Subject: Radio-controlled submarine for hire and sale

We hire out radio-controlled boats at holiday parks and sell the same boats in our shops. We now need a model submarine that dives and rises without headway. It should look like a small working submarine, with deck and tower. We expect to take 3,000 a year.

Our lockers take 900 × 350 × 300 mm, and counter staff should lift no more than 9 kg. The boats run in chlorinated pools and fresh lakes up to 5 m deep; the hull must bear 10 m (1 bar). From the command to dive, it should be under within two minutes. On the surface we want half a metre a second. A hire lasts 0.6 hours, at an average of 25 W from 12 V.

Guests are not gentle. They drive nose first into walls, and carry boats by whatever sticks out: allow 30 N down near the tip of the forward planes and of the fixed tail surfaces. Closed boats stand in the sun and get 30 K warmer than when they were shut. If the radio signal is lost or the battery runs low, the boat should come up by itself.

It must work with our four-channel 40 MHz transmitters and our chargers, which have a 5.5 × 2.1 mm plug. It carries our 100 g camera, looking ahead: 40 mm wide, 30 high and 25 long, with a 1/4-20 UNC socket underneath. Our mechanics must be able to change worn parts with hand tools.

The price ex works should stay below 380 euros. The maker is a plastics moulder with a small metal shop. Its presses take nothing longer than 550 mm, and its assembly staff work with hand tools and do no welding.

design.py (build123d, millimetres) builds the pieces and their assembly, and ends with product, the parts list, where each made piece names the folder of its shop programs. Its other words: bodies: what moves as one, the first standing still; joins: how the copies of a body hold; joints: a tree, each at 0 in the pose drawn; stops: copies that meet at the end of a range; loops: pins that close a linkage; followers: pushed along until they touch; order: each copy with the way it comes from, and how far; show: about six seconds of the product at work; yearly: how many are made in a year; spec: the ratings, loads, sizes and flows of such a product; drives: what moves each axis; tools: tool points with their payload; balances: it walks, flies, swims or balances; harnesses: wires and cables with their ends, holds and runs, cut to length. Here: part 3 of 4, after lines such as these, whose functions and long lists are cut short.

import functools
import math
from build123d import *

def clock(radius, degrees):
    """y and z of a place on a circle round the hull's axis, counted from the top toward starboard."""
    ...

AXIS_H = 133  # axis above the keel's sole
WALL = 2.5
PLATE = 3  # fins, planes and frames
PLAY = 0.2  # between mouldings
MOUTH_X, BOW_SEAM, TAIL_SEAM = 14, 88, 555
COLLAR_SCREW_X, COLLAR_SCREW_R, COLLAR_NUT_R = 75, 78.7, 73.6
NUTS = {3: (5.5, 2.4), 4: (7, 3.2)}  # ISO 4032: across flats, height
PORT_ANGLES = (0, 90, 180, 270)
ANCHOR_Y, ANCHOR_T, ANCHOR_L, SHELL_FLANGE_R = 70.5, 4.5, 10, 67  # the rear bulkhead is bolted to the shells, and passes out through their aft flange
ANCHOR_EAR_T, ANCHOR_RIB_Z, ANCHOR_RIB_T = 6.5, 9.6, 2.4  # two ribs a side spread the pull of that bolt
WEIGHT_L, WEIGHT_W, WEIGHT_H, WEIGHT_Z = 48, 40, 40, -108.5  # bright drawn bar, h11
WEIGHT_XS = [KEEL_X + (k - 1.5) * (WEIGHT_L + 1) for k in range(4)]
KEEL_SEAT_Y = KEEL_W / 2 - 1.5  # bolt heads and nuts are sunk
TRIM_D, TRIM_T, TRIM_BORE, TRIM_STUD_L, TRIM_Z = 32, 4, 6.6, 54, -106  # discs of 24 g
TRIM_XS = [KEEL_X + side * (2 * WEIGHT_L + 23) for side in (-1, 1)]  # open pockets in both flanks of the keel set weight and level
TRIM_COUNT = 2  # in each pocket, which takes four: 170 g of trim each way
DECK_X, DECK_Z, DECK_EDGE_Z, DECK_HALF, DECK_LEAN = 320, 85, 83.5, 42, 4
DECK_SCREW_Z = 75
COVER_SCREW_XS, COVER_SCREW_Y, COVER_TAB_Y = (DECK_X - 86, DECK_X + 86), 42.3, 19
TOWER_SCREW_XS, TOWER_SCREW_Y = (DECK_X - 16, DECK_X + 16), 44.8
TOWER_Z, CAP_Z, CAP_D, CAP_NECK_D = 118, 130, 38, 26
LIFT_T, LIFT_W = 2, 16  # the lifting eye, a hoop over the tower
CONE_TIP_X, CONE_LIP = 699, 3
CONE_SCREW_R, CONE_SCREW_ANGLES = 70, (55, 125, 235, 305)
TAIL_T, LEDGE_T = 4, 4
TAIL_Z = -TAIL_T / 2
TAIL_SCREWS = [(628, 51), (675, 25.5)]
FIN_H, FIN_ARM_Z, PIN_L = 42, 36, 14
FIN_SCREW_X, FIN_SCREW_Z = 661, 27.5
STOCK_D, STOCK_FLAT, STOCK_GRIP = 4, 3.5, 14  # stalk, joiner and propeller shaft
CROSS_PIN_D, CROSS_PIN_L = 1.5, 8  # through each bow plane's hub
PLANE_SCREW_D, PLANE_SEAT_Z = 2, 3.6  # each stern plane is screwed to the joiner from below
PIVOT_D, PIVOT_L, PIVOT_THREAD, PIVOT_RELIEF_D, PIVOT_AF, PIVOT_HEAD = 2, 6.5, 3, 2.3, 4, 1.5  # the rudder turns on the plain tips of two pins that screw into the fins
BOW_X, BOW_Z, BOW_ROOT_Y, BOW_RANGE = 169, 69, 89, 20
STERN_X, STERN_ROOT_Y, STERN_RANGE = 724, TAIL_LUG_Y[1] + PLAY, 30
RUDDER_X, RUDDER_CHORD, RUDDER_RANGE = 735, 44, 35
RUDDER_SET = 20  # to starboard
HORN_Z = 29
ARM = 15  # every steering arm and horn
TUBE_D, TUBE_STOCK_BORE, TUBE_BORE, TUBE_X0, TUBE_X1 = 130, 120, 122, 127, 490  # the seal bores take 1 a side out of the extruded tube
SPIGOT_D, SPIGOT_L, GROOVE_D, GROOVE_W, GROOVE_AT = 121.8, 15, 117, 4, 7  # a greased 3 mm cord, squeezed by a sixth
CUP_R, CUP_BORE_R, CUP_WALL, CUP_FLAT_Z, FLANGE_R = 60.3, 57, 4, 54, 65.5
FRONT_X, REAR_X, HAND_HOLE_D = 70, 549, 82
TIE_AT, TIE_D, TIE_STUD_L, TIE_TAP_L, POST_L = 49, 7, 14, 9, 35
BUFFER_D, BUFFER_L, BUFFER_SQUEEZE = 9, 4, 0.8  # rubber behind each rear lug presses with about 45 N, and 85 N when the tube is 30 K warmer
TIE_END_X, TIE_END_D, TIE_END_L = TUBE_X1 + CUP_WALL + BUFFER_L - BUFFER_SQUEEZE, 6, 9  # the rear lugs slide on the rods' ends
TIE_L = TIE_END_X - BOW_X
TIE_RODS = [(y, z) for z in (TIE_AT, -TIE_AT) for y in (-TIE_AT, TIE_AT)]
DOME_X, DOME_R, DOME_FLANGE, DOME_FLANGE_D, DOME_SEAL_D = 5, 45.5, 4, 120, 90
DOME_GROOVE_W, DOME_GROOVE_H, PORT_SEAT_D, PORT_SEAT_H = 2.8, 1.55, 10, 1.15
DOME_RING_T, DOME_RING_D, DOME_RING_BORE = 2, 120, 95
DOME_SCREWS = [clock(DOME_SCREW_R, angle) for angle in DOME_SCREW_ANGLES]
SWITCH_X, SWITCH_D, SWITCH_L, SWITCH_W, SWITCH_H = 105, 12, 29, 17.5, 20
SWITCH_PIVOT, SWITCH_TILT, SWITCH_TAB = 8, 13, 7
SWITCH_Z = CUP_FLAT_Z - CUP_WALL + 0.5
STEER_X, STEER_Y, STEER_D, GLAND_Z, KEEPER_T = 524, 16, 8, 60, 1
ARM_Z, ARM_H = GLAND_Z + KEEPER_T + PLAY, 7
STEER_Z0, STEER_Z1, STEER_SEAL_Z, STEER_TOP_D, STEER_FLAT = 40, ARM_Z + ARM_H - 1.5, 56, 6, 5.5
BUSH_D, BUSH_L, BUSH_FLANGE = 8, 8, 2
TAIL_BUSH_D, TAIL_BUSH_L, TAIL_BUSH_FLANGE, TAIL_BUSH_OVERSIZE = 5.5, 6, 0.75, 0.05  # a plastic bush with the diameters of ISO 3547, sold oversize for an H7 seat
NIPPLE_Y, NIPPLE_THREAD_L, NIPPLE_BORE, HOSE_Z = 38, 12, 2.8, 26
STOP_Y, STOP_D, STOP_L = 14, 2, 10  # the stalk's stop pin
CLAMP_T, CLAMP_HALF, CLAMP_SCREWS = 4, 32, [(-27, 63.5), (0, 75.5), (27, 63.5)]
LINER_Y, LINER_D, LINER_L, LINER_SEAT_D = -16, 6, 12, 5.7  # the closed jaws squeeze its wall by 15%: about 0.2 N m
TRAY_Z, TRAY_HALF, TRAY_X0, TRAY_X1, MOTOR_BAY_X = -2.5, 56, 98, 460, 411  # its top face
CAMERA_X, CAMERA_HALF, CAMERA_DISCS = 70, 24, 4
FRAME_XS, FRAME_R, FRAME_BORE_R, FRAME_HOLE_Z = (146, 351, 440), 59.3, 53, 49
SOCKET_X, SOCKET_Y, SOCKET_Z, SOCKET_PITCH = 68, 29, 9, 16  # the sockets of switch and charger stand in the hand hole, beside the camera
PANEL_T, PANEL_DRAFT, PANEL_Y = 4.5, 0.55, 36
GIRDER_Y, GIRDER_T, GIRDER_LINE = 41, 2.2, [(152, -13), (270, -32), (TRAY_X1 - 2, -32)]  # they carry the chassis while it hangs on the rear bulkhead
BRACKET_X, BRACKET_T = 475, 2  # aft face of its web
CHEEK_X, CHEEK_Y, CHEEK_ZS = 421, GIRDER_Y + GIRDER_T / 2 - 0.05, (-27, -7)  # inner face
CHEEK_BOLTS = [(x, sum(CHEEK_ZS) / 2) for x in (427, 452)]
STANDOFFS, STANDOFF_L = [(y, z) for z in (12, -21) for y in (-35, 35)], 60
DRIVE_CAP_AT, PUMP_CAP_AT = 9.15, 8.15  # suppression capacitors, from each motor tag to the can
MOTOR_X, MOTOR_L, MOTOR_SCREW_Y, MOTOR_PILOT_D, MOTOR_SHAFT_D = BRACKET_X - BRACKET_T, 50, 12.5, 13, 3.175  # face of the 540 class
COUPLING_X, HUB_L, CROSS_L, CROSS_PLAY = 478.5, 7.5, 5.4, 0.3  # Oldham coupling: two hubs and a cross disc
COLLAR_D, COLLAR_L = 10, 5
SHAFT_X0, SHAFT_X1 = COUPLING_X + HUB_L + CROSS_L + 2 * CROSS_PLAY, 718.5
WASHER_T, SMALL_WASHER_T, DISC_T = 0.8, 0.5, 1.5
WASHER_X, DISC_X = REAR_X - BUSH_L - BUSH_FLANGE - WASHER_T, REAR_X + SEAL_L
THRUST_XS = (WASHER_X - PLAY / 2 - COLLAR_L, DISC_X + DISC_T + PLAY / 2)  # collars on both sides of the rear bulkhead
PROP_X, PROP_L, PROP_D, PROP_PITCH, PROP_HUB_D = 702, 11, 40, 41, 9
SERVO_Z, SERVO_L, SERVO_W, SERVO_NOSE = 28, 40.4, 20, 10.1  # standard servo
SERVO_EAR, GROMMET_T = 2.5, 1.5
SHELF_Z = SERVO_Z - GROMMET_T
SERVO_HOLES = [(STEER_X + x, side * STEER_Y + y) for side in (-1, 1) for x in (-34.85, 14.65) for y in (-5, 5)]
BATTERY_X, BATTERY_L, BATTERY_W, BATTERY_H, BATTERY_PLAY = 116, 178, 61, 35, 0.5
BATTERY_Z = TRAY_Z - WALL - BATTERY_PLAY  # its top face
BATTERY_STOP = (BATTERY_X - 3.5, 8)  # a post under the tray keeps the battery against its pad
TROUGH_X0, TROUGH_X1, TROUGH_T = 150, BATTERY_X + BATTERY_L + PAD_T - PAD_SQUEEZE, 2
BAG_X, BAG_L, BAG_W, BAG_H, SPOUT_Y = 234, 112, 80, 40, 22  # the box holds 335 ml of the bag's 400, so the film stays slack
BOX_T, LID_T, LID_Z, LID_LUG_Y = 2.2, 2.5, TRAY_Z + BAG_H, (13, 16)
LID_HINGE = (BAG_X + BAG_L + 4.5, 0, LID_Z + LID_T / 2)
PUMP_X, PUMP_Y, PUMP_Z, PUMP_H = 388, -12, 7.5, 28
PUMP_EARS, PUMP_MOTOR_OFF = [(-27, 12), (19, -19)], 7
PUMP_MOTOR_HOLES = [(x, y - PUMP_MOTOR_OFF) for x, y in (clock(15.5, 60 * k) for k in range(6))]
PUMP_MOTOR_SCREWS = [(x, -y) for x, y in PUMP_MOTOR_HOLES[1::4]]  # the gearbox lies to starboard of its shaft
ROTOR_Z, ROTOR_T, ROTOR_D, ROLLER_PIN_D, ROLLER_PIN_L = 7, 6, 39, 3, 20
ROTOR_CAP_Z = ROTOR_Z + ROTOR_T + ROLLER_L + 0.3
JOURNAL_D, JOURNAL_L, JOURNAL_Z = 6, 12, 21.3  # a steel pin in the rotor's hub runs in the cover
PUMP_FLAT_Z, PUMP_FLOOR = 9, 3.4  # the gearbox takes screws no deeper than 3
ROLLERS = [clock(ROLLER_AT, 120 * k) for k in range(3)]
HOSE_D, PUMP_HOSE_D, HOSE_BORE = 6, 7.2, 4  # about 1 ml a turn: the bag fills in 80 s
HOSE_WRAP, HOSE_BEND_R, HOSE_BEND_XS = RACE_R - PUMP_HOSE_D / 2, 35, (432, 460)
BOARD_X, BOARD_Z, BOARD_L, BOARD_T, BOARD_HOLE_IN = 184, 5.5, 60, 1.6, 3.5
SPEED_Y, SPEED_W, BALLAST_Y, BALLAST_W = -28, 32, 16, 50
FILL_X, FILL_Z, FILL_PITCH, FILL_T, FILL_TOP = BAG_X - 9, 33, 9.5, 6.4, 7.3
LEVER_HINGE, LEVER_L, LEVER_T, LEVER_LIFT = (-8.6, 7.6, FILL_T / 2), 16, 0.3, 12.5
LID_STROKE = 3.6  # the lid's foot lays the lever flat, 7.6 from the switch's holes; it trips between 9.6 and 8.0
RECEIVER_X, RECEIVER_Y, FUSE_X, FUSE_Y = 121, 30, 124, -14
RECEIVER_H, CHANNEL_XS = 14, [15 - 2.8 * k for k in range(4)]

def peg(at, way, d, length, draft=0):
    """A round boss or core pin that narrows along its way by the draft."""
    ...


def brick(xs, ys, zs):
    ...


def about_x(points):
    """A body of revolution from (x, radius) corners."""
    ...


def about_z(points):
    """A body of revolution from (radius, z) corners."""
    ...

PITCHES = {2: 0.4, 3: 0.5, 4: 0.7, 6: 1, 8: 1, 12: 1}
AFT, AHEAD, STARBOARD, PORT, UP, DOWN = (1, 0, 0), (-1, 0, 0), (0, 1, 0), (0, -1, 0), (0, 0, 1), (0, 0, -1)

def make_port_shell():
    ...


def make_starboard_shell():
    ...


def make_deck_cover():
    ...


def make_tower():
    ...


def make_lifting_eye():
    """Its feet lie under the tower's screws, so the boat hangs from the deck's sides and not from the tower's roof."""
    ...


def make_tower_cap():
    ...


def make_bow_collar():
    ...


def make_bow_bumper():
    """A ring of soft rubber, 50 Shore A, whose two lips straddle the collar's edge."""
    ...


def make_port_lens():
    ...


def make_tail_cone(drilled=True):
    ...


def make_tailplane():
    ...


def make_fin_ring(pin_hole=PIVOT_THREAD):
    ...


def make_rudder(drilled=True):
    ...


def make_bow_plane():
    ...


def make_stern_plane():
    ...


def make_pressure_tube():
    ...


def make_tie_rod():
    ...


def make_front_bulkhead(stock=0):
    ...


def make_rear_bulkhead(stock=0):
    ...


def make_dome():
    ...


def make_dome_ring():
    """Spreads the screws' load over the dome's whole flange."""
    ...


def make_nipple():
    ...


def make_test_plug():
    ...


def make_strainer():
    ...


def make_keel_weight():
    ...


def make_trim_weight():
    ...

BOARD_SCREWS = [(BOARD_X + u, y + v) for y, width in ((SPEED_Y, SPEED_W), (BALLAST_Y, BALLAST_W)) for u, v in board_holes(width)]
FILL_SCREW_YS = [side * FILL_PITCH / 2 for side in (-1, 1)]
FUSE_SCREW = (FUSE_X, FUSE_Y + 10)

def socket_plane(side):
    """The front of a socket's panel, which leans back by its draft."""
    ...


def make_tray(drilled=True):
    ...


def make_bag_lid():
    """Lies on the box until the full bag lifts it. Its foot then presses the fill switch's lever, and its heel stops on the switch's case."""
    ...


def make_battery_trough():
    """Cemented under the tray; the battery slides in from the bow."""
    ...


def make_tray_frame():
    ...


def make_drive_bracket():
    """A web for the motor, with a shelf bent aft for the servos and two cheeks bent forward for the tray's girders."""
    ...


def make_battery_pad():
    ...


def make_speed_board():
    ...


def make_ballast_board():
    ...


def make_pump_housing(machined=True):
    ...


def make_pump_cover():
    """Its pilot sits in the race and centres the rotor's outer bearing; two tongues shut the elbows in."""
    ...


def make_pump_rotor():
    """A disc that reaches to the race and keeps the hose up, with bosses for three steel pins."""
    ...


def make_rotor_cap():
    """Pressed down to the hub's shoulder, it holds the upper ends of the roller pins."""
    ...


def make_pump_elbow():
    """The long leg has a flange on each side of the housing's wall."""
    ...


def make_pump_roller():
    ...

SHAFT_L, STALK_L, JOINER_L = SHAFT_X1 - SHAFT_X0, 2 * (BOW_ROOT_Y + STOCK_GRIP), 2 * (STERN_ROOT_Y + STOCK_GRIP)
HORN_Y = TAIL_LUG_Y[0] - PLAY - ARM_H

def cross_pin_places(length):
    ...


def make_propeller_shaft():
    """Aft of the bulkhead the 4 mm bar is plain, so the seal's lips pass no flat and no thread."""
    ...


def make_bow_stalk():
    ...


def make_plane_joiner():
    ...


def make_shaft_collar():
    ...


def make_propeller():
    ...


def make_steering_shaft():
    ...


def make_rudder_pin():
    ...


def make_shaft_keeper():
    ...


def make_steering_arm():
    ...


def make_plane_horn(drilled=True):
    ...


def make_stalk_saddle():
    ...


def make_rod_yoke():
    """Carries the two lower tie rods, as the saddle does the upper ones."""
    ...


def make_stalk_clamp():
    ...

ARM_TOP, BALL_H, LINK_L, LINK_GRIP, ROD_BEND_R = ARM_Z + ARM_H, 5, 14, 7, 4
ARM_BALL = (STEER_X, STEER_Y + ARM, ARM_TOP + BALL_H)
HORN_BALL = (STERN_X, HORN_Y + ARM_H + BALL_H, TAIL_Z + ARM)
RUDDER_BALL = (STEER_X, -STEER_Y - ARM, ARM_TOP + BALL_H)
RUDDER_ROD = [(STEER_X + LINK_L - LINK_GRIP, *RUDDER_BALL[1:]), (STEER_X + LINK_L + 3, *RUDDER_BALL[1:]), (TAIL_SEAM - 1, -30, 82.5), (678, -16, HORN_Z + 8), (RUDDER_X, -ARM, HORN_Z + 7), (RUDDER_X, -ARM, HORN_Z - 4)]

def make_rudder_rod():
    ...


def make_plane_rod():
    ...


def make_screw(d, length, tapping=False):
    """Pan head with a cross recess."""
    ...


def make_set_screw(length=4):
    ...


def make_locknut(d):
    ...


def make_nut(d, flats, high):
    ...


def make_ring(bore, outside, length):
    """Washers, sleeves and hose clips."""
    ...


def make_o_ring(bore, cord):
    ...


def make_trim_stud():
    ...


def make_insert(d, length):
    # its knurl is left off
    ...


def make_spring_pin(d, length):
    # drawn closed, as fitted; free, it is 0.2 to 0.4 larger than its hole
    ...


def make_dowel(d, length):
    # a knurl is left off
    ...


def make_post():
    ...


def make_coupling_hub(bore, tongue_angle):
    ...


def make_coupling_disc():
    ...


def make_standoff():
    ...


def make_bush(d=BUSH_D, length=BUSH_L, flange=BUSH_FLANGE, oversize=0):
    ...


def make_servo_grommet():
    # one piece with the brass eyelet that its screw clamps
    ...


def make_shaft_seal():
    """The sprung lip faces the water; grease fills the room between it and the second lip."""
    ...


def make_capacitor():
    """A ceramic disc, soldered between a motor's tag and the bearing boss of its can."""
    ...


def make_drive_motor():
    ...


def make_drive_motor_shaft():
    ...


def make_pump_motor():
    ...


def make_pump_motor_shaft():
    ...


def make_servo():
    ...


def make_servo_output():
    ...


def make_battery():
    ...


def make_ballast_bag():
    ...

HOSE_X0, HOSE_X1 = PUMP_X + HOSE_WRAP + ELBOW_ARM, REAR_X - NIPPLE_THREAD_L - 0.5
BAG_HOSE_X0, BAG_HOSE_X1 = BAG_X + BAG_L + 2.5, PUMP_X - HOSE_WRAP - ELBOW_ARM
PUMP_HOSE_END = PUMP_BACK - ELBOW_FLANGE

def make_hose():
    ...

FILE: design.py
def make_pump_hose():
    with BuildPart() as hose:
        with BuildLine() as path:
            Line((-HOSE_WRAP, PUMP_HOSE_END), (-HOSE_WRAP, 0))
            CenterArc((0, 0), HOSE_WRAP, 180, 180)
            Line((HOSE_WRAP, 0), (HOSE_WRAP, PUMP_HOSE_END))
        with BuildSketch(Plane((-HOSE_WRAP, PUMP_HOSE_END, 0), UP, PORT)):
            Circle(PUMP_HOSE_D / 2)
            Circle(HOSE_BORE / 2, mode=Mode.SUBTRACT)
        sweep(path=path.wire())
    return hose.part


XT30_MOUTH, XT30_TAIL, JACK_TAIL = 8, 8, 13


def make_switch_socket():
    """Its flange lies on z = 0; the nose that enters the plug is left off"""
    with BuildPart() as socket:
        with BuildSketch():
            SlotCenterToCenter(SOCKET_PITCH, 6, rotation=90)
            with GridLocations(0, SOCKET_PITCH, 1, 2):
                Circle(1.2, mode=Mode.SUBTRACT)
        extrude(amount=2)
        with BuildSketch():
            RectangleRounded(5.2, 10.2, 1)
        extrude(amount=XT30_MOUTH)
        add([peg((0, side * 2.5, 0), DOWN, 2.4, XT30_TAIL) for side in (-1, 1)])  # solder cups
    return socket.part


def make_charge_socket():
    with BuildPart() as socket:
        add(about_z([(0, -JACK_TAIL), (3.25, -JACK_TAIL), (3.25, -8), (4, -8), (4, 0), (5, 0), (5, 2), (2.85, 2), (2.85, -8), (1, -8), (1, 1), (0, 1)]))
    return socket.part


def make_main_switch():
    """A toggle: the water presses its boot from all sides, and can't throw it. The case's top lies on z = 0, under the bulkhead's roof."""
    with BuildPart() as switch:
        add(brick((-SWITCH_L / 2, SWITCH_L / 2), (-SWITCH_W / 2, SWITCH_W / 2), (-SWITCH_H, 0)))
        add(peg((0, 0, 0), UP, SWITCH_D, SWITCH_PIVOT + 2))
        add(peg((0, 0, SWITCH_PIVOT - 4), UP, 8.06, 7), mode=Mode.SUBTRACT)
        with Locations(*[(side * SWITCH_TAB, 0, -SWITCH_H - 4) for side in (-1, 1)]):
            Box(6.3, 0.8, 8)
    return switch.part


def make_switch_lever():
    with BuildPart() as lever:
        with Locations(Location((0, 0, SWITCH_PIVOT), (0, -SWITCH_TILT, 0))):
            Sphere(4)
            Cone(1.8, 2.2, 12, align=(Align.CENTER, Align.CENTER, Align.MIN))
    return lever.part


def make_switch_boot():
    """Silicone, with the switch's nut moulded in."""
    with BuildPart() as boot:
        with BuildSketch():
            RegularPolygon(11, 6, major_radius=False)
        extrude(amount=5.5)
        add(peg((0, 0, 5.5), UP, 17, 14, 8))
        fillet(boot.edges().group_by(Axis.Z)[-1], 4)
        add([peg((0, 0, 0), UP, SWITCH_D, 7), peg((0, 0, 7), UP, SWITCH_D, 10, 5)], mode=Mode.SUBTRACT)
    return boot.part


def make_fill_switch():
    """Subminiature microswitch; its lever lies toward +y."""
    with BuildPart() as switch:
        add(brick((-9.9, 9.9), (-2.9, FILL_TOP), (0, FILL_T)))
        chamfer(switch.edges().filter_by(Axis.Z), 0.4)
        with GridLocations(FILL_PITCH, 0, 2, 1):
            Hole(2.35 / 2)
        with Locations((-2.5, 5.9, FILL_T / 2)):  # the plunger's guide
            Box(2.9, 2.8, 2.1, mode=Mode.SUBTRACT)
        with Locations(LEVER_HINGE):
            Cylinder(0.65, 3.8, mode=Mode.SUBTRACT)
    return switch.part


def make_fill_switch_lever():
    with BuildPart() as lever:
        with Locations(Location(LEVER_HINGE, (0, 0, LEVER_LIFT))):
            Cylinder(0.6, 3.6)
            with Locations((LEVER_L / 2, 0, 0)):
                Box(LEVER_L, LEVER_T, 3.6)
        add(peg((-2.5, 6.3, FILL_T / 2), STARBOARD, 2, 2.55))  # plunger
    return lever.part


def make_fill_switch_terminals():
    with BuildPart() as terminals:
        with Locations(*[(x, -6.1, FILL_T / 2) for x in (-8, 0.8, 8)]):
            Box(0.5, 6.4, 3.2)
        add(peg((-9, -7.1, FILL_T / 2), AFT, 1.6, 18), mode=Mode.SUBTRACT)
    return terminals.part


def make_receiver():
    with BuildPart() as receiver:
        add(brick((-19, 19), (-13, 13), (0, RECEIVER_H)))
        fillet(receiver.edges().filter_by(Axis.Z), 2)
        add(brick((CHANNEL_XS[-1] - 1.5, CHANNEL_XS[0] + 1.5), (-4.1, 4.1), (RECEIVER_H - 6.2, RECEIVER_H)), mode=Mode.SUBTRACT)  # servo sockets
    return receiver.part


def make_fuse_holder():
    with BuildPart() as holder:
        add([brick((-12, 12), (-6, 6), (0, 16)), brick((-9.5, 9.5), (-2.5, 2.5), (16, 23)), brick((-5, 5), (6, 14), (BOARD_Z - TRAY_Z, BOARD_Z - TRAY_Z + 2))])
        with Locations((0, FUSE_SCREW[1] - FUSE_Y)):
            Hole(1.6)
        with Locations((-15, -3.5, 8), (-15, 3.5, 8)):
            Box(6, 0.8, 4.8)
    return holder.part


def make_leak_probe():
    with BuildPart() as probe:
        add(brick((0, 3), (-8, 8), (-4, 4)))
        add(peg((0, 0, 0), AFT, 2.4, 3), mode=Mode.SUBTRACT)
        add([peg((1.5, y, -4), DOWN, 1, 6) for y in (-5, 5)])
    return probe.part


def make_ball_stud():
    with BuildPart() as stud:
        add(about_z([(0, -6), (1, -6), (1, 0), (2.4, 0), (2.4, 1.2), (1.1, 1.8), (1.1, BALL_H), (0, BALL_H)]))
        with Locations((0, 0, BALL_H)):
            Sphere(2.4)
        split(bisect_by=Plane.XY.offset(BALL_H + 2), keep=Keep.BOTTOM)
    return stud.part


def make_ball_link():
    with BuildPart() as link:
        Cylinder(3.6, 2.6)
        add(about_x([(2.8, 0), (2.8, 1.2), (5.5, 2.1), (LINK_L, 2.1), (LINK_L, 1), (LINK_L - LINK_GRIP - 1, 1), (LINK_L - LINK_GRIP - 1, 0)]))
        Sphere(2.43, mode=Mode.SUBTRACT)
    return link.part


# ---------------------------------------------------------------- assembly

def at(x=0, y=0, z=0, way=UP, across=None):
    """A place in the boat; the piece's z points along way and its x along across."""
    return Location(Plane((x, y, z + AXIS_H), across or (UP if way[0] else AFT), way))


def spot(x, y, z):
    return [x, y, z + AXIS_H]


SIDES = (-1, 1)  # port, starboard
ARM_PLACES = [at(STEER_X, -STEER_Y) * Rot(0, 0, RUDDER_SET - 90), at(STEER_X, STEER_Y) * Rot(0, 0, 90)]
ROD_SHIFT = Vector(ARM * math.sin(math.radians(RUDDER_SET)), ARM * (1 - math.cos(math.radians(RUDDER_SET))), 0)
RUDDER_STUD, RUDDER_HOOK = tuple(Vector(RUDDER_BALL) + ROD_SHIFT), tuple(Vector(*RUDDER_ROD[-1][:2], HORN_Z) + ROD_SHIFT)
FILL_PLACE = at(FILL_X, 0, FILL_Z, AHEAD, STARBOARD)
FLAT_R = STOCK_FLAT - STOCK_D / 2
GIRDER_SEAT_Y = GIRDER_Y - GIRDER_T / 2 + 0.1
STALK_COLLAR_YS = [side * (BOW_ROOT_Y - COLLAR_L / 2) for side in SIDES]
TIE_FACES = [(TUBE_X0 - CUP_WALL, AHEAD), (TIE_END_X, AFT)]
SWITCH_SOCKET, CHARGE_SOCKET = (at() * socket_plane(side).location for side in SIDES)
HOSE_CLIPS = [(HOSE_X0 + 1, SPOUT_Y, AFT), (HOSE_X1 - 1, NIPPLE_Y, AHEAD), (BAG_HOSE_X0 + 1, SPOUT_Y, AFT), (BAG_HOSE_X1 - 1, SPOUT_Y, AHEAD)]
PROBE_FACES = [(FRAME_XS[2] + PLATE, AFT), (FRAME_XS[0], AHEAD)]  # one of the two is wetted, whichever way the boat is trimmed
SHAFT_SCREWS = [(COUPLING_X + HUB_L / 2, MOTOR_SHAFT_D / 2), (SHAFT_X0 + HUB_L / 2, FLAT_R), (THRUST_XS[0] + COLLAR_L / 2, FLAT_R), (THRUST_XS[1] + COLLAR_L / 2, STOCK_D / 2)]

if __name__ == "__main__":
    lens, tailplane, bow_plane, stern_plane = make_port_lens(), make_tailplane(), make_bow_plane(), make_stern_plane()
    frame, weight, roller, collar = make_tray_frame(), make_keel_weight(), make_pump_roller(), make_shaft_collar()
    steering_shaft, steering_arm, servo, servo_output = make_steering_shaft(), make_steering_arm(), make_servo(), make_servo_output()
    grommet, trim_weight, cross_pin = make_servo_grommet(), make_trim_weight(), make_spring_pin(CROSS_PIN_D, CROSS_PIN_L)
    stud, link, tie_rod, post, pin = make_ball_stud(), make_ball_link(), make_tie_rod(), make_post(), make_dowel(2, PIN_L)
    lock_m2, lock_m3, lock_m5, lock_m6 = (make_locknut(d) for d in (2, 3, 5, 6))
    washer, small_washer, set_screw, m3x6 = make_ring(4.3, 9, WASHER_T), make_ring(3.2, 7, SMALL_WASHER_T), make_set_screw(), make_screw(3, 6)
    small, medium, capacitor, probe = make_screw(2.2, 6.5, True), make_screw(2.9, 9.5, True), make_capacitor(), make_leak_probe()
    assembly = Compound(children=[
        at(TUBE_X0) * make_pressure_tube(),  # Pressure tube-1
        at() * make_port_shell(),  # Port shell-1
        at() * make_starboard_shell(),  # Starboard shell-1
        at() * make_deck_cover(),  # Deck cover-1
        at(DECK_X) * make_tower(),  # Tower-1
        at(DECK_X, 0, TOWER_Z) * make_tower_cap(),  # Tower cap-1
        at(DECK_X) * make_lifting_eye(),  # Lifting eye-1
        at() * make_bow_collar(),  # Bow collar-1
        at() * make_bow_bumper(),  # Bow bumper-1
        *[at() * Rot(angle, 0, 0) * lens for angle in PORT_ANGLES],  # Port lens
        at() * make_tail_cone(),  # Tail cone-1
        *[at(0, 0, TAIL_Z, (0, 0, side)) * tailplane for side in SIDES],  # Tailplane
        at() * make_fin_ring(),  # Fin ring-1
        *[at(x, 0, WEIGHT_Z) * weight for x in WEIGHT_XS],  # Keel weight
        *[at(x, -KEEL_SEAT_Y, WEIGHT_Z, PORT) * make_screw(5, 50) for x in WEIGHT_XS],  # Keel bolt
        *[at(x, KEEL_SEAT_Y, WEIGHT_Z, STARBOARD) * lock_m5 for x in WEIGHT_XS],  # Keel nut
        *[at(x, -TRIM_STUD_L / 2, TRIM_Z, PORT) * make_trim_stud() for x in TRIM_XS],  # Trim stud
        *[at(x, side * (WALL + k * TRIM_T), TRIM_Z, (0, side, 0)) * trim_weight for side in SIDES for k in range(TRIM_COUNT) for x in TRIM_XS],  # Trim weight
        *[at(x, side * (WALL + TRIM_COUNT * TRIM_T), TRIM_Z, (0, side, 0)) * lock_m6 for side in SIDES for x in TRIM_XS],  # Trim nut
        *[at(x, side * COVER_SCREW_Y, DECK_SCREW_Z, (0, side, 0)) * make_screw(2.9, 32, True) for side in SIDES for x in COVER_SCREW_XS],  # Cover screw
        *[at(x, side * (TOWER_SCREW_Y + LIFT_T), DECK_SCREW_Z, (0, side, 0)) * make_screw(2.9, 13, True) for side in SIDES for x in TOWER_SCREW_XS],  # Tower screw
        *[at(COLLAR_SCREW_X, 0, side * COLLAR_SCREW_R, (0, 0, side)) * make_screw(3, 10) for side in SIDES],  # Collar screw
        *[at(COLLAR_SCREW_X, 0, side * COLLAR_NUT_R, (0, 0, -side), STARBOARD) * make_nut(3, *NUTS[3]) for side in SIDES],  # Collar nut
        *[at(TUBE_X1 + ANCHOR_EAR_T + WASHER_T, side * ANCHOR_Y, 0, AFT) * make_screw(4, 16) for side in SIDES],  # Anchor screw
        *[at(TUBE_X1 + ANCHOR_EAR_T, side * ANCHOR_Y, 0, AFT) * washer for side in SIDES],  # Anchor washer
        *[at(TUBE_X1 - ANCHOR_T, side * ANCHOR_Y, 0, AHEAD, STARBOARD) * make_nut(4, *NUTS[4]) for side in SIDES],  # Anchor nut
        *[at(TAIL_SEAM - CONE_LIP + 2, *clock(CONE_SCREW_R, angle), AFT) * make_screw(2.2, 9.5, True) for angle in CONE_SCREW_ANGLES],  # Cone screw
        *[at(FIN_SCREW_X, 0, side * FIN_SCREW_Z, (0, 0, side)) * medium for side in SIDES],  # Fin screw
        *[at(x, side * y, z, way) * small_washer for z, way in ((LEDGE_T, UP), (-TAIL_T, DOWN)) for side in SIDES for x, y in TAIL_SCREWS],  # Tailplane washer
        *[at(x, side * y, LEDGE_T + SMALL_WASHER_T) * make_screw(3, 14) for side in SIDES for x, y in TAIL_SCREWS],  # Tailplane screw
        *[at(x, side * y, -TAIL_T - SMALL_WASHER_T, DOWN) * lock_m3 for side in SIDES for x, y in TAIL_SCREWS],  # Tailplane nut

        at() * make_front_bulkhead(),  # Front bulkhead-1
        at() * make_rear_bulkhead(),  # Rear bulkhead-1
        *[at(x, 0, 0, AFT) * make_o_ring(GROOVE_D, 3) for x in (TUBE_X0 + GROOVE_AT, TUBE_X1 - GROOVE_AT)],  # Tube O-ring
        *[at(TIE_END_X, y, z, AHEAD) * tie_rod for y, z in TIE_RODS],  # Tie rod
        *[at(TUBE_X0, y, z, AFT, (0, z, -y)) * post for y, z in TIE_RODS],  # Hexagon post
        *[at(TIE_END_X, y, z, AHEAD) * make_ring(TIE_END_D, BUFFER_D, BUFFER_L) for y, z in TIE_RODS],  # Tie buffer
        *[at(x, y, z, way) * washer for x, way in TIE_FACES for y, z in TIE_RODS],  # Tie washer
        *[at(TUBE_X0 - CUP_WALL - WASHER_T, y, z, AHEAD) * make_screw(4, 12) for y, z in TIE_RODS],  # Tie screw
        *[at(TIE_END_X + WASHER_T, y, z, AFT) * make_screw(4, 8) for y, z in TIE_RODS],  # Buffer screw
        at(BOW_X, 0, 0, DOWN) * make_rod_yoke(),  # Rod yoke-1
        at() * make_dome(),  # Dome-1
        at(FRONT_X + DOME_GROOVE_H / 2, 0, 0, AFT) * make_o_ring(DOME_SEAL_D, 2),  # Dome O-ring-1
        at(FRONT_X - DOME_FLANGE, 0, 0, AHEAD, STARBOARD) * make_dome_ring(),  # Dome ring-1
        *[at(FRONT_X, y, z, AHEAD) * make_insert(3, 6) for y, z in DOME_SCREWS],  # Dome insert
        *[at(FRONT_X - DOME_FLANGE - DOME_RING_T, y, z, AHEAD) * make_screw(3, 12) for y, z in DOME_SCREWS],  # Dome screw
        at(SWITCH_X, 0, SWITCH_Z, UP, STARBOARD) * make_main_switch(),  # Main switch-1
        at(SWITCH_X, 0, SWITCH_Z, UP, STARBOARD) * make_switch_lever(),  # Switch lever-1
        at(SWITCH_X, 0, CUP_FLAT_Z) * make_switch_boot(),  # Switch boot-1
        at(REAR_X, NIPPLE_Y, HOSE_Z, AFT) * make_nipple(),  # Nipple-1
        at(REAR_X + 4, NIPPLE_Y, HOSE_Z, AFT) * make_strainer(),  # Strainer-1
        at(REAR_X, -NIPPLE_Y, HOSE_Z, AFT) * make_test_plug(),  # Test plug-1
        *[at(REAR_X - 0.6, side * NIPPLE_Y, HOSE_Z, AFT) * make_o_ring(6.5, 1.5) for side in SIDES],  # Port O-ring
        *[at(BRACKET_X + STANDOFF_L, y, z, AHEAD) * make_insert(4, 8) for y, z in STANDOFFS],  # Standoff insert
        *[at(BRACKET_X + STANDOFF_L, y, z, AHEAD) * make_standoff() for y, z in STANDOFFS],  # Standoff
        *[at(MOTOR_X, y, z, AHEAD) * make_screw(4, 8) for y, z in STANDOFFS],  # Bracket screw

        at() * make_tray(),  # Tray-1
        at(FRAME_XS[0] + PLATE, across=AHEAD) * frame,  # Tray frame-1
        at(FRAME_XS[1]) * frame,  # Tray frame-2
        at(FRAME_XS[2]) * frame,  # Tray frame-3
        at() * make_drive_bracket(),  # Drive bracket-1
        *[at(x, side * (CHEEK_Y + BRACKET_T), z, (0, side, 0)) * make_screw(3, 10) for side in SIDES for x, z in CHEEK_BOLTS],  # Cheek screw
        *[at(x, side * GIRDER_SEAT_Y, z, (0, -side, 0)) * small_washer for side in SIDES for x, z in CHEEK_BOLTS],  # Cheek washer
        *[at(x, side * (GIRDER_SEAT_Y - SMALL_WASHER_T), z, (0, -side, 0)) * lock_m3 for side in SIDES for x, z in CHEEK_BOLTS],  # Cheek nut
        at() * make_battery_trough(),  # Battery trough-1
        at(TROUGH_X1, 0, BATTERY_Z - BATTERY_H / 2, AHEAD) * make_battery_pad(),  # Battery pad-1
        at(BATTERY_X, 0, BATTERY_Z) * make_battery(),  # Battery-1
        at(*BATTERY_STOP, TRAY_Z - WALL, DOWN, STARBOARD) * post,  # Hexagon post-5
        at(*BATTERY_STOP, TRAY_Z) * make_screw(4, 8),  # Post screw-1
        *[at(CAMERA_X, 0, TRAY_Z + k * TRIM_T) * trim_weight for k in range(CAMERA_DISCS)],  # Trim weight
        at(CAMERA_X, 0, TRAY_Z - WALL, DOWN) * make_screw(6, 30),  # Trim screw-1
        at(CAMERA_X, 0, TRAY_Z + CAMERA_DISCS * TRIM_T) * lock_m6,  # Trim nut-5
        at(FUSE_X, FUSE_Y, TRAY_Z) * make_fuse_holder(),  # Fuse holder-1
        at(*FUSE_SCREW, BOARD_Z + 2) * medium,  # Fuse screw-1
        SWITCH_SOCKET * make_switch_socket(),  # Switch socket-1
        *[SWITCH_SOCKET * Pos(0, side * SOCKET_PITCH / 2, 2) * small for side in SIDES],  # Socket screw
        CHARGE_SOCKET * make_charge_socket(),  # Charge socket-1

        CHARGE_SOCKET * Pos(0, 0, -PANEL_T - 2.06) * Rot(0, 0, 90) * make_nut(8, 10, 2),  # Socket nut-1
        at(RECEIVER_X, RECEIVER_Y, TRAY_Z) * make_receiver(),  # Receiver-1
        at(BOARD_X, SPEED_Y, BOARD_Z) * make_speed_board(),  # Speed board-1
        at(BOARD_X, BALLAST_Y, BOARD_Z) * make_ballast_board(),  # Ballast board-1
        *[at(x, y, BOARD_Z + BOARD_T) * small for x, y in BOARD_SCREWS],  # Board screw
        FILL_PLACE * make_fill_switch(),  # Fill switch-1
        FILL_PLACE * make_fill_switch_lever(),  # Fill switch lever-1
        FILL_PLACE * make_fill_switch_terminals(),  # Fill switch terminals-1
        *[at(FILL_X - FILL_T, y, FILL_Z, AHEAD) * make_screw(2.2, 13, True) for y in FILL_SCREW_YS],  # Fill switch screw
        *[at(x, 0, -FRAME_HOLE_Z, UP, way) * probe for x, way in PROBE_FACES],  # Leak probe
        *[at(x + 3 * way[0], 0, -FRAME_HOLE_Z, way) * make_screw(2.2, 9.5, True) for x, way in PROBE_FACES],  # Probe screw

        at(BAG_X, 0, TRAY_Z) * make_ballast_bag(),  # Ballast bag-1
        at() * make_bag_lid(),  # Bag lid-1
        *[at(LID_HINGE[0], side * (LID_LUG_Y[1] + 1 - PIN_L), LID_HINGE[2], (0, side, 0)) * pin for side in SIDES],  # Lid pin
        at(0, 0, HOSE_Z) * make_hose(),  # Hose-1
        at(BAG_HOSE_X0, SPOUT_Y, HOSE_Z, AFT) * make_ring(HOSE_BORE, HOSE_D, BAG_HOSE_X1 - BAG_HOSE_X0),  # Bag hose-1
        *[at(x, y, HOSE_Z, way) * make_ring(HOSE_D - 0.1, HOSE_D + 1, 3) for x, y, way in HOSE_CLIPS],  # Hose clip
        at(PUMP_X, PUMP_Y, HOSE_Z) * make_pump_hose(),  # Pump hose-1
        *[at(PUMP_X + side * HOSE_WRAP, SPOUT_Y, HOSE_Z, (0, 0, side), (side, 0, 0)) * make_pump_elbow() for side in SIDES],  # Pump elbow
        *[at(PUMP_X + side * HOSE_WRAP, PUMP_Y + PUMP_HOSE_END - 1, HOSE_Z, PORT) * make_ring(PUMP_HOSE_D - 0.1, PUMP_HOSE_D + 1, 3) for side in SIDES],  # Pump hose clip
        at(PUMP_X, PUMP_Y, PUMP_Z) * make_pump_housing(),  # Pump housing-1
        at(PUMP_X, PUMP_Y, PUMP_Z + PUMP_H) * make_pump_cover(),  # Pump cover-1
        at(PUMP_X, PUMP_Y, PUMP_Z, UP, AHEAD) * make_pump_motor(),  # Pump motor-1
        at(PUMP_X, PUMP_Y, PUMP_Z, UP, AHEAD) * make_pump_motor_shaft(),  # Pump motor shaft-1
        at(PUMP_X, PUMP_Y, PUMP_Z + ROTOR_Z) * make_pump_rotor(),  # Pump rotor-1
        at(PUMP_X, PUMP_Y, PUMP_Z + ROTOR_CAP_Z) * make_rotor_cap(),  # Rotor cap-1
        at(PUMP_X, PUMP_Y, PUMP_Z + JOURNAL_Z) * make_dowel(JOURNAL_D, JOURNAL_L),  # Rotor journal-1
        *[at(PUMP_X + x, PUMP_Y + y, PUMP_Z + ROTOR_Z) * make_dowel(ROLLER_PIN_D, ROLLER_PIN_L) for x, y in ROLLERS],  # Roller pin
        *[at(PUMP_X + x, PUMP_Y + y, PUMP_Z + ROTOR_Z + ROTOR_T + 0.1) * roller for x, y in ROLLERS],  # Pump roller
        *[at(PUMP_X + x, PUMP_Y + y, PUMP_Z + PUMP_FLOOR) * m3x6 for x, y in PUMP_MOTOR_SCREWS],  # Gearbox screw
        *[at(PUMP_X + x, PUMP_Y + y, PUMP_Z + PUMP_H + WALL) * make_screw(2.9, 38, True) for x, y in PUMP_EARS],  # Pump screw
        *[at(PUMP_X + side * PUMP_CAP_AT, PUMP_Y + PUMP_MOTOR_OFF, PUMP_Z - 54.3, STARBOARD) * capacitor for side in SIDES],  # Capacitor

        at(MOTOR_X, 0, 0, AFT, STARBOARD) * make_drive_motor(),  # Drive motor-1
        *[at(MOTOR_X - MOTOR_L - 1.5, side * DRIVE_CAP_AT, 0, DOWN, STARBOARD) * capacitor for side in SIDES],  # Capacitor
        *[at(BRACKET_X, side * MOTOR_SCREW_Y, 0, AFT) * small_washer for side in SIDES],  # Motor washer
        *[at(BRACKET_X + SMALL_WASHER_T, side * MOTOR_SCREW_Y, 0, AFT) * make_screw(3, 5) for side in SIDES],  # Motor screw
        at(MOTOR_X, 0, 0, AFT, DOWN) * make_drive_motor_shaft(),  # Drive motor shaft-1
        at(COUPLING_X, 0, 0, AFT, DOWN) * make_coupling_hub(MOTOR_SHAFT_D + 0.025, 90),  # Motor hub-1
        at(COUPLING_X + HUB_L + CROSS_PLAY, 0, 0, AFT, DOWN) * make_coupling_disc(),  # Coupling disc-1
        at(SHAFT_X0 + HUB_L, 0, 0, AHEAD, DOWN) * make_coupling_hub(STOCK_D + 0.025, 0),  # Shaft hub-1
        at(SHAFT_X0, 0, 0, AFT, DOWN) * make_propeller_shaft(),  # Propeller shaft-1
        at(REAR_X - BUSH_L, 0, 0, AHEAD) * make_bush(),  # Bush-1
        at(CONE_TIP_X, 0, 0, AFT) * make_bush(TAIL_BUSH_D, TAIL_BUSH_L, TAIL_BUSH_FLANGE, TAIL_BUSH_OVERSIZE),  # Tail bush-1
        at(REAR_X, 0, 0, AFT) * make_shaft_seal(),  # Shaft seal-1
        *[at(x, 0, 0, AFT, DOWN) * collar for x in THRUST_XS],  # Shaft collar
        at(WASHER_X, 0, 0, AFT) * washer,  # Thrust washer-1
        at(DISC_X, 0, 0, AFT) * make_ring(4.3, 16, DISC_T),  # Thrust disc-1
        *[at(x, 0, -reach - 4, DOWN) * set_screw for x, reach in SHAFT_SCREWS],  # Set screw
        at(PROP_X, 0, 0, AFT, DOWN) * make_propeller(),  # Propeller-1
        *[at(x, 0, 0, AFT) * small_washer for x in (PROP_X - SMALL_WASHER_T, PROP_X + PROP_L)],  # Propeller washer
        at(PROP_X + PROP_L + SMALL_WASHER_T, 0, 0, AFT) * lock_m3,  # Propeller nut-1

        *[at(STEER_X, side * STEER_Y, SERVO_Z) * servo for side in SIDES],  # Servo
        *[at(x, y, SERVO_Z) * grommet for x, y in SERVO_HOLES],  # Servo grommet
        *[at(x, y, SERVO_Z + SERVO_EAR + GROMMET_T) * make_screw(3, 12) for x, y in SERVO_HOLES],  # Servo screw
        *[at(x, y, SHELF_Z - BRACKET_T, DOWN, STARBOARD) * lock_m3 for x, y in SERVO_HOLES],  # Servo nut
        *[place * Pos(0, 0, SERVO_Z) * servo_output for place in ARM_PLACES],  # Servo output
        *[place * steering_shaft for place in ARM_PLACES],  # Steering shaft
        *[place * Pos(0, 0, STEER_SEAL_Z) * make_o_ring(5.5, 1.5) for place in ARM_PLACES],  # Gland O-ring
        at(STEER_X, 0, GLAND_Z) * make_shaft_keeper(),  # Shaft keeper-1
        at(STEER_X, 0, GLAND_Z + KEEPER_T) * m3x6,  # Keeper screw-1
        *[place * Pos(0, 0, ARM_Z) * steering_arm for place in ARM_PLACES],  # Steering arm
        *[place * Pos(0, 0, ARM_TOP) * m3x6 for place in ARM_PLACES],  # Arm screw
        at(*ROD_SHIFT) * make_rudder_rod(),  # Rudder rod-1
        at(*RUDDER_HOOK[:2], HORN_Z - PLAY, DOWN) * lock_m2,  # Rod nut-1
        at(RUDDER_X) * Rot(0, 0, RUDDER_SET) * make_rudder(),  # Rudder-1
        *[at(RUDDER_X, 0, side * FIN_H, (0, 0, side)) * make_rudder_pin() for side in SIDES],  # Rudder pin
        at() * make_plane_rod(),  # Plane rod-1
        at(*ARM_BALL[:2], ARM_TOP) * stud,  # Ball stud-1
        at(STERN_X, HORN_Y + ARM_H, HORN_BALL[2], STARBOARD) * stud,  # Ball stud-2
        at(*RUDDER_STUD[:2], ARM_TOP) * stud,  # Ball stud-3
        at(*ARM_BALL[:2], ARM_TOP - PLATE, DOWN) * lock_m2,  # Stud nut-1
        at(STERN_X, HORN_Y + ARM_H - PLATE, HORN_BALL[2], PORT) * lock_m2,  # Stud nut-2
        at(*RUDDER_STUD[:2], ARM_TOP - PLATE, DOWN) * lock_m2,  # Stud nut-3
        at(*ARM_BALL) * link,  # Ball link-1
        at(*HORN_BALL, STARBOARD, AHEAD) * link,  # Ball link-2
        at(*RUDDER_STUD) * link,  # Ball link-3
        at(STERN_X, -JOINER_L / 2, TAIL_Z, STARBOARD) * make_plane_joiner(),  # Plane joiner-1
        at(STERN_X, HORN_Y, TAIL_Z, STARBOARD, UP) * make_plane_horn(),  # Plane horn-1
        at(STERN_X + FLAT_R + 6, HORN_Y + ARM_H / 2, TAIL_Z, AFT) * make_set_screw(6),  # Horn set screw-1
        *[at(STERN_X, side * STERN_ROOT_Y, TAIL_Z, (0, 0, side)) * stern_plane for side in SIDES],  # Stern plane
        *[at(STERN_X, side * (STERN_ROOT_Y + STOCK_GRIP / 2), TAIL_Z - PLANE_SEAT_Z, DOWN) * make_screw(PLANE_SCREW_D, 6) for side in SIDES],  # Plane screw

        at(BOW_X) * make_stalk_saddle(),  # Stalk saddle-1
        at(BOW_X) * make_stalk_clamp(),  # Stalk clamp-1
        *[at(BOW_X - CLAMP_T, y, z, AHEAD) * make_screw(3, 14) for y, z in CLAMP_SCREWS],  # Clamp screw
        *[at(BOW_X + CLAMP_T, y, z, AFT) * lock_m3 for y, z in CLAMP_SCREWS],  # Clamp nut
        at(BOW_X, -STALK_L / 2, BOW_Z, STARBOARD) * make_bow_stalk(),  # Bow stalk-1
        at(BOW_X, LINER_Y - LINER_L / 2, BOW_Z, STARBOARD) * make_ring(STOCK_D, LINER_D, LINER_L),  # Stalk liner-1
        at(BOW_X, STOP_Y, BOW_Z, AFT) * make_spring_pin(STOP_D, STOP_L),  # Stop pin-1
        *[at(BOW_X, y - COLLAR_L / 2, BOW_Z, STARBOARD) * collar for y in STALK_COLLAR_YS],  # Shaft collar
        *[at(BOW_X + FLAT_R + 4, y, BOW_Z, AFT) * set_screw for y in STALK_COLLAR_YS],  # Set screw
        *[at(BOW_X, side * BOW_ROOT_Y, BOW_Z, (0, 0, side)) * bow_plane for side in SIDES],  # Bow plane
        *[at(BOW_X, side * (BOW_ROOT_Y + STOCK_GRIP / 2), BOW_Z) * cross_pin for side in SIDES],  # Cross pin
    ])


# ---------------------------------------------------------------- product

def copies(piece, *numbers):
    """All copies up to one number, or the numbered ones."""
    return [f"{piece}-{k}" for k in (range(1, numbers[0] + 1) if len(numbers) == 1 else numbers)]


def made(material, finish, *names):
    return {name: {"folder": name.lower().replace(" ", "_"), "material": material, "finish": finish} for name in names}


def standard(size, *names, finish="stainless steel"):
    return {name: {"bought": size, "finish": finish} for name in names}


def unit(name, material, finish, grams, *threads):
    return {"bought": name, "material": material, "finish": finish, "grams": grams, **({"threads": list(threads)} if threads else {})}


def thread(d, start, end, male=False):
    return {"male": male, "d": d, "pitch": PITCHES[d], "from": list(start), "to": list(end)}


def put(names, way, travel=30):
    return {"put": [names] if isinstance(names, str) else names, "from": list(way), "travel": travel}


def group(name, first, *steps):
    return {"group": name, "steps": [{"put": [first]}, *steps]}


YELLOW, GREY, STAINLESS = "#ecd23c plastic", "light grey plastic", "stainless steel"
DRIVE_MOTOR = "small brushed DC motor 540, 24 V, 9000 rpm"  # the slow winding: on 12 V, 4500 rpm free and 0.08 N m stalled
PUMP_MOTOR = "gear motor 37 mm, 12 V, 300 rpm, 0.12 N m"
SERVO = "hobby servo standard 40 g, plastic gears, 0.4 N m"
MAIN_SWITCH = "toggle switch M12, on-off, 12 V 10 A, with sealing nut and boot, IP68"
COUPLING = "Oldham coupling 10 x 21, bores 3.175 and 4, for 0.5 of offset, 0.2 N m"
FILL_SWITCH = "subminiature microswitch with lever, 20 x 10, 5 A, solder"
BALL_LINK = "nylon ball link, self-locking M2, with 4.8 mm ball stud"
CHARGE_JACK = "DC panel socket 5.5 x 2.1, 5 A, M8 x 1, with its nut"

PIECES = {
    **made("ABS", YELLOW, "Port shell", "Starboard shell", "Deck cover", "Tower", "Tower cap", "Bow collar", "Tail cone", "Tailplane", "Fin ring", "Rudder", "Bow plane", "Stern plane"),
    **made("PC", "clear", "Pressure tube", "Dome", "Port lens"),
    **made("ABS", GREY, "Front bulkhead", "Rear bulkhead"),
    **made("ABS", "black plastic", "Tray", "Tray frame", "Battery trough", "Bag lid", "Stalk saddle", "Stalk clamp", "Rod yoke"),
    **made("PA6-GF30", "black plastic", "Propeller", "Steering arm", "Plane horn"),
    **made("acetal (POM)", "white plastic", "Pump housing", "Pump cover", "Pump rotor", "Rotor cap", "Pump elbow", "Strainer"),
    **made("brass C360", "brass", "Pump roller"),
    **made("brass C360", "nickel plated", "Shaft collar", "Steering shaft", "Nipple", "Test plug", "Rudder pin"),
    **made("stainless steel 303", STAINLESS, "Propeller shaft", "Tie rod"),
    **made("stainless steel 420", STAINLESS, "Bow stalk", "Plane joiner"),
    **made("stainless spring steel 301", STAINLESS, "Rudder rod", "Plane rod"),
    **made("stainless steel 304", STAINLESS, "Shaft keeper", "Dome ring", "Lifting eye"),
    **made("aluminium 5052-H32", "aluminium", "Drive bracket"),
    **made("mild steel S235", "zinc steel", "Keel weight", "Trim weight"),
    **made("foam", "black foam", "Battery pad"),
    **made("rubber TPE", "black rubber", "Bow bumper"),
    **made("FR4", "green plastic", "Speed board", "Ballast board"),
    **standard("TAPPING 2.2x6.5", "Board screw", "Socket screw"),
    **standard("TAPPING 2.2x9.5", "Cone screw", "Probe screw"),
    **standard("TAPPING 2.2x13", "Fill switch screw"),
    **standard("TAPPING 2.9x9.5", "Fuse screw", "Fin screw"),
    **standard("TAPPING 2.9x13", "Tower screw"),
    **standard("TAPPING 2.9x32", "Cover screw"),
    **standard("TAPPING 2.9x38", "Pump screw"),
    **standard("ISO7045 M2x6", "Plane screw"),
    **standard("ISO7045 M3x5", "Motor screw"),
    **standard("ISO7045 M3x6", "Gearbox screw", "Arm screw", "Keeper screw"),
    **standard("ISO7045 M3x10", "Collar screw", "Cheek screw"),
    **standard("ISO7045 M3x12", "Servo screw", "Dome screw"),
    **standard("ISO7045 M3x14", "Clamp screw", "Tailplane screw"),
    **standard("ISO7045 M4x8", "Bracket screw", "Post screw", "Buffer screw"),
    **standard("ISO7045 M4x12", "Tie screw"),
    **standard("ISO7045 M4x16", "Anchor screw"),
    **standard("ISO7045 M5x50", "Keel bolt"),
    **standard("ISO7045 M6x30", "Trim screw"),
    **standard("ISO4026 M3x4", "Set screw"),
    **standard("ISO4026 M3x6", "Horn set screw"),
    **standard("ISO4032 M3", "Collar nut"),
    **standard("ISO4032 M4", "Anchor nut"),
    **standard("ISO10511 M2", "Rod nut", "Stud nut"),
    **standard("ISO10511 M3", "Tailplane nut", "Clamp nut", "Servo nut", "Propeller nut", "Cheek nut"),
    **standard("ISO7040 M5", "Keel nut"),
    **standard("ISO7040 M6", "Trim nut"),
    **standard("ISO7089 M3", "Motor washer", "Tailplane washer", "Propeller washer", "Cheek washer"),
    **standard("ISO7089 M4", "Tie washer", "Anchor washer"),
    **standard("NYLON M4", "Thrust washer", finish="white plastic"),
    **standard(f"ROD M6x{TRIM_STUD_L}", "Trim stud"),
    **standard(f"ISO2338 {ROLLER_PIN_D}x{ROLLER_PIN_L}", "Roller pin"),
    **standard(f"ISO2338 {JOURNAL_D}x{JOURNAL_L}", "Rotor journal"),
    **standard("INSERT M3x6", "Dome insert", finish="brass"),
    **standard("INSERT M4x8", "Standoff insert", finish="brass"),
    **standard("ORING 117x3", "Tube O-ring", finish="black rubber"),
    **standard("ORING 88x2", "Dome O-ring", finish="black rubber"),
    **standard("ORING 6.5x1.5", "Port O-ring", finish="black rubber"),
    **standard("ORING 5.5x1.5", "Gland O-ring", finish="black rubber"),
    "Lid pin": unit(f"grooved pin ISO 8745 2 x {PIN_L}, stainless", "stainless steel 304", STAINLESS, 0.35),
    "Standoff": unit("hexagon standoff M4 x 60, male-female, 7 across flats, brass", "brass", "brass", 21, thread(4, (0, 0, 0), (0, 0, -6), True), thread(4, (0, 0, STANDOFF_L), (0, 0, STANDOFF_L - 9))),
    "Hexagon post": unit(f"hexagon standoff M4 x {POST_L}, female-female, 7 across flats, stainless", "stainless steel 303", STAINLESS, 10, thread(4, (0, 0, 0), (0, 0, 10)), thread(4, (0, 0, POST_L), (0, 0, POST_L - 10))),
    **{name: unit(COUPLING, "aluminium", "aluminium", 1.5, thread(3, (COLLAR_D / 2, 0, HUB_L / 2), (bore / 2, 0, HUB_L / 2))) for name, bore in (("Motor hub", MOTOR_SHAFT_D), ("Shaft hub", STOCK_D))},
    "Coupling disc": unit(COUPLING, "acetal (POM)", "black plastic", 0.4),
    "Stalk liner": unit(f"rubber sleeve 4 x 6 x {LINER_L}, EPDM, 70 Shore A", "rubber EPDM", "black rubber", 0.2),
    "Tie buffer": unit(f"rubber sleeve {TIE_END_D} x {BUFFER_D} x {BUFFER_L}, EPDM, 70 Shore A", "rubber EPDM", "black rubber", 0.2),
    "Switch socket": unit("XT30 panel socket, female, with two screw ears", "PA6", "yellow plastic", 2),
    "Charge socket": unit(CHARGE_JACK, "PBT", "black plastic", 2, thread(8, (0, 0, 0), (0, 0, -8), True)),
    "Socket nut": unit(CHARGE_JACK, "brass", "nickel plated", 0.6, thread(8, (0, 0, 0), (0, 0, 2))),
    "Capacitor": unit("ceramic disc capacitor 100 nF, 50 V, tinned copper leads", "ceramic", "orange plastic", 0.2),
    "Bush": unit("flanged sintered bush 4 x 8 x 8, flange 12 x 2", "sintered bronze", "bronze", 2.8),
    "Tail bush": unit("flanged plain bush 4 x 5.5 x 6, flange 9.5, plastic", "acetal (POM)", "dark grey plastic", 0.15),
    "Thrust disc": unit("large plastic washer M4, 4.3 x 16 x 1.5, nylon", "PA6", "white plastic", 0.3),
    "Cross pin": unit("slotted spring pin ISO 8752 1.5 x 8, stainless", "stainless spring steel 301", STAINLESS, 0.07),
    "Stop pin": unit("slotted spring pin ISO 8752 2 x 10, stainless", "stainless spring steel 301", STAINLESS, 0.15),
    "Shaft seal": unit("rotary shaft seal 4 x 12 x 6, NBR, two lips, stainless spring, pressure type for 3 bar", "rubber NBR", "black rubber", 0.9),
    "Drive motor": unit(DRIVE_MOTOR, "steel", "zinc steel", 160, *[thread(3, (side * MOTOR_SCREW_Y, 0, 0), (side * MOTOR_SCREW_Y, 0, -3)) for side in SIDES]),
    "Drive motor shaft": unit(DRIVE_MOTOR, "steel", "steel", 1.1),
    "Pump motor": unit(PUMP_MOTOR, "steel", "zinc steel", 153, *[thread(3, (x, y, 0), (x, y, -3)) for x, y in PUMP_MOTOR_HOLES]),
    "Pump motor shaft": unit(PUMP_MOTOR, "steel", "steel", 6),
    "Servo": unit(SERVO, "pa6, glass-filled", "black plastic", 38.8),
    "Servo output": unit(SERVO, "brass", "brass", 1.2),
    "Servo grommet": unit("servo mounting grommet with eyelet, for 4.4 mm holes", "rubber", "black rubber", 0.3),
    "Battery": unit("sealed lead-acid battery 12 V 2.3 Ah, 178 x 35 x 61, tabs 4.8", "ABS", "dark grey plastic", 980),
    "Fuse holder": unit("blade fuse holder with 10 A fuse, 32 V, screw foot", "PA6", "black plastic", 7),
    "Receiver": unit("radio receiver, 4 channels, 40 MHz, 5 V, on adhesive tape", "ABS", "black plastic", 16),
    "Fill switch": unit(FILL_SWITCH, "PBT", "black plastic", 1.6),
    "Fill switch lever": unit(FILL_SWITCH, "stainless steel 301", STAINLESS, 0.15),
    "Fill switch terminals": unit(FILL_SWITCH, "brass", "nickel plated", 0.25),
    "Leak probe": unit("water leak probe with two gold-plated pins", "PBT", "white plastic", 1),
    "Main switch": unit(MAIN_SWITCH, "PBT", "black plastic", 20, thread(SWITCH_D, (0, 0, 0), (0, 0, SWITCH_PIVOT + 2), True)),
    "Switch lever": unit(MAIN_SWITCH, "brass", "nickel plated", 3),
    "Switch boot": unit(MAIN_SWITCH, "silicone", "#dcdcd6 plastic", 7, thread(SWITCH_D, (0, 0, 0), (0, 0, 7))),
    "Ballast bag": {**unit("water bag with barbed spout, welded soft PVC film, 400 ml", "soft PVC", "white plastic", 23), "flexible": True},
    **{name: {**unit("silicone hose 4 x 6", "silicone", "#dcdcd6 plastic", grams), "tube": HOSE_D, "flexible": True} for name, grams in (("Hose", 2.4), ("Bag hose", 0.4))},
    "Pump hose": {**unit("silicone pump hose 4 x 7.2, 55 Shore A", "silicone", "#dcdcd6 plastic", 3.1), "tube": PUMP_HOSE_D, "flexible": True},
    "Pump hose clip": unit("stepless hose clip 7 mm, stainless", "stainless steel 304", STAINLESS, 0.35),
    "Hose clip": unit("stepless hose clip 6 mm, stainless", "stainless steel 304", STAINLESS, 0.3),
    "Ball stud": unit(BALL_LINK, "brass", "nickel plated", 0.9, thread(2, (0, 0, 0), (0, 0, -6), True)),
    "Ball link": unit(BALL_LINK, "PA6", "black plastic", 0.2, thread(2, (LINK_L, 0, 0), (LINK_L - LINK_GRIP - 1, 0, 0))),
}
THREADS = {
    "Rear bulkhead": [thread(6, (REAR_X, side * NIPPLE_Y, HOSE_Z), (REAR_X - NIPPLE_THREAD_L, side * NIPPLE_Y, HOSE_Z)) for side in SIDES],
    "Nipple": [thread(6, (0, 0, 0), (0, 0, -NIPPLE_THREAD_L), True)],
    "Test plug": [thread(6, (0, 0, 0), (0, 0, -NIPPLE_THREAD_L), True)],
    "Tie rod": [thread(4, (0, 0, TIE_L + TIE_STUD_L), (0, 0, TIE_L + 3), True)],
    "Rudder pin": [thread(PIVOT_THREAD, (0, 0, 0), (0, 0, FIN_ARM_Z - FIN_H), True)],
    "Fin ring": [thread(PIVOT_THREAD, (RUDDER_X, 0, side * FIN_H), (RUDDER_X, 0, side * FIN_ARM_Z)) for side in SIDES],
    "Plane joiner": [thread(PLANE_SCREW_D, (0, STOCK_D / 2, z), (0, -STOCK_D / 2, z)) for z in cross_pin_places(JOINER_L)],
}

COUPLING_PARTS = ["Motor hub-1", "Coupling disc-1", "Shaft hub-1"]
BODIES = {
    "hull": ["Pressure tube-1"],
    "propeller": ["Propeller-1", "Propeller shaft-1", "Propeller nut-1", *copies("Propeller washer", 2), *COUPLING_PARTS, "Drive motor shaft-1", *copies("Shaft collar", 2), *copies("Set screw", 4)],
    "bow planes": ["Bow stalk-1", *copies("Bow plane", 2), "Stop pin-1", *copies("Cross pin", 2), *copies("Shaft collar", 3, 4), *copies("Set screw", 5, 6)],
    "rudder": ["Rudder-1"],
    "rudder arm": ["Steering shaft-1", "Servo output-1", "Gland O-ring-1", "Steering arm-1", "Arm screw-1", "Ball stud-3", "Stud nut-3"],
    "rudder rod": ["Rudder rod-1", "Ball link-3", "Rod nut-1"],
    "stern planes": ["Plane joiner-1", *copies("Stern plane", 2), *copies("Plane screw", 2), "Plane horn-1", "Horn set screw-1", "Ball stud-2", "Stud nut-2"],
    "plane arm": ["Steering shaft-2", "Servo output-2", "Gland O-ring-2", "Steering arm-2", "Arm screw-2", "Ball stud-1", "Stud nut-1"],
    "plane rod": ["Plane rod-1", *copies("Ball link", 2)],
    "main switch": ["Switch lever-1"],
    "bag lid": ["Bag lid-1", *copies("Lid pin", 2)],
    "fill lever": ["Fill switch lever-1"],
    "pump rotor": ["Pump rotor-1", "Rotor cap-1", "Rotor journal-1", "Pump motor shaft-1", *copies("Roller pin", 3)],
    **{f"roller {k}": [f"Pump roller-{k}"] for k in (1, 2, 3)},
}

RUDDER_TRAVEL = [-RUDDER_RANGE - RUDDER_SET, RUDDER_RANGE - RUDDER_SET]
LID_LIFT = round(math.degrees(LID_STROKE / (LID_HINGE[0] - FILL_X + FILL_T)), 2)
JOINTS = [
    {"name": "propeller", "type": "hinge", "on": "hull", "moves": "propeller", "at": spot(PROP_X + PROP_L / 2, 0, 0), "axis": AFT},
    {"name": "rudder", "type": "hinge", "on": "hull", "moves": "rudder", "at": spot(RUDDER_X, 0, 0), "axis": UP, "range": RUDDER_TRAVEL},
    {"name": "rudder servo", "type": "hinge", "on": "hull", "moves": "rudder arm", "at": spot(STEER_X, -STEER_Y, STEER_SEAL_Z), "axis": UP},
    {"name": "rudder rod", "type": "hinge", "on": "rudder", "moves": "rudder rod", "at": spot(*RUDDER_HOOK), "axis": UP},
    {"name": "stern planes", "type": "hinge", "on": "hull", "moves": "stern planes", "at": spot(STERN_X, 0, TAIL_Z), "axis": STARBOARD, "range": [-STERN_RANGE, STERN_RANGE]},
    {"name": "plane servo", "type": "hinge", "on": "hull", "moves": "plane arm", "at": spot(STEER_X, STEER_Y, STEER_SEAL_Z), "axis": UP},
    {"name": "plane rod", "type": "ball", "on": "plane arm", "moves": "plane rod", "at": spot(*ARM_BALL), "axis": UP},
    {"name": "bow planes", "type": "hinge", "on": "hull", "moves": "bow planes", "at": spot(BOW_X, 0, BOW_Z), "axis": STARBOARD, "range": [-BOW_RANGE, BOW_RANGE], "holds_by": ["Stalk liner-1", "Bow stalk-1"]},
    {"name": "main switch", "type": "hinge", "on": "hull", "moves": "main switch", "at": spot(SWITCH_X, 0, SWITCH_Z + SWITCH_PIVOT), "axis": AHEAD, "range": [0, 2 * SWITCH_TILT], "holds_by": ["Main switch-1", "Switch lever-1"]},
    {"name": "bag lid", "type": "hinge", "on": "hull", "moves": "bag lid", "at": spot(*LID_HINGE), "axis": STARBOARD, "range": [0, LID_LIFT], "holds_by": "load"},
    {"name": "fill lever", "type": "hinge", "on": "hull", "moves": "fill lever", "at": list((FILL_PLACE * Pos(LEVER_HINGE)).position), "axis": AFT, "range": [0, LEVER_LIFT + 0.8], "holds_by": "load"},
    {"name": "ballast pump", "type": "hinge", "on": "hull", "moves": "pump rotor", "at": spot(PUMP_X, PUMP_Y, PUMP_Z), "axis": UP},
    *[{"name": f"roller {k}", "type": "hinge", "on": "pump rotor", "moves": f"roller {k}", "at": spot(PUMP_X + x, PUMP_Y + y, HOSE_Z), "axis": UP} for k, (x, y) in enumerate(ROLLERS, 1)],
]
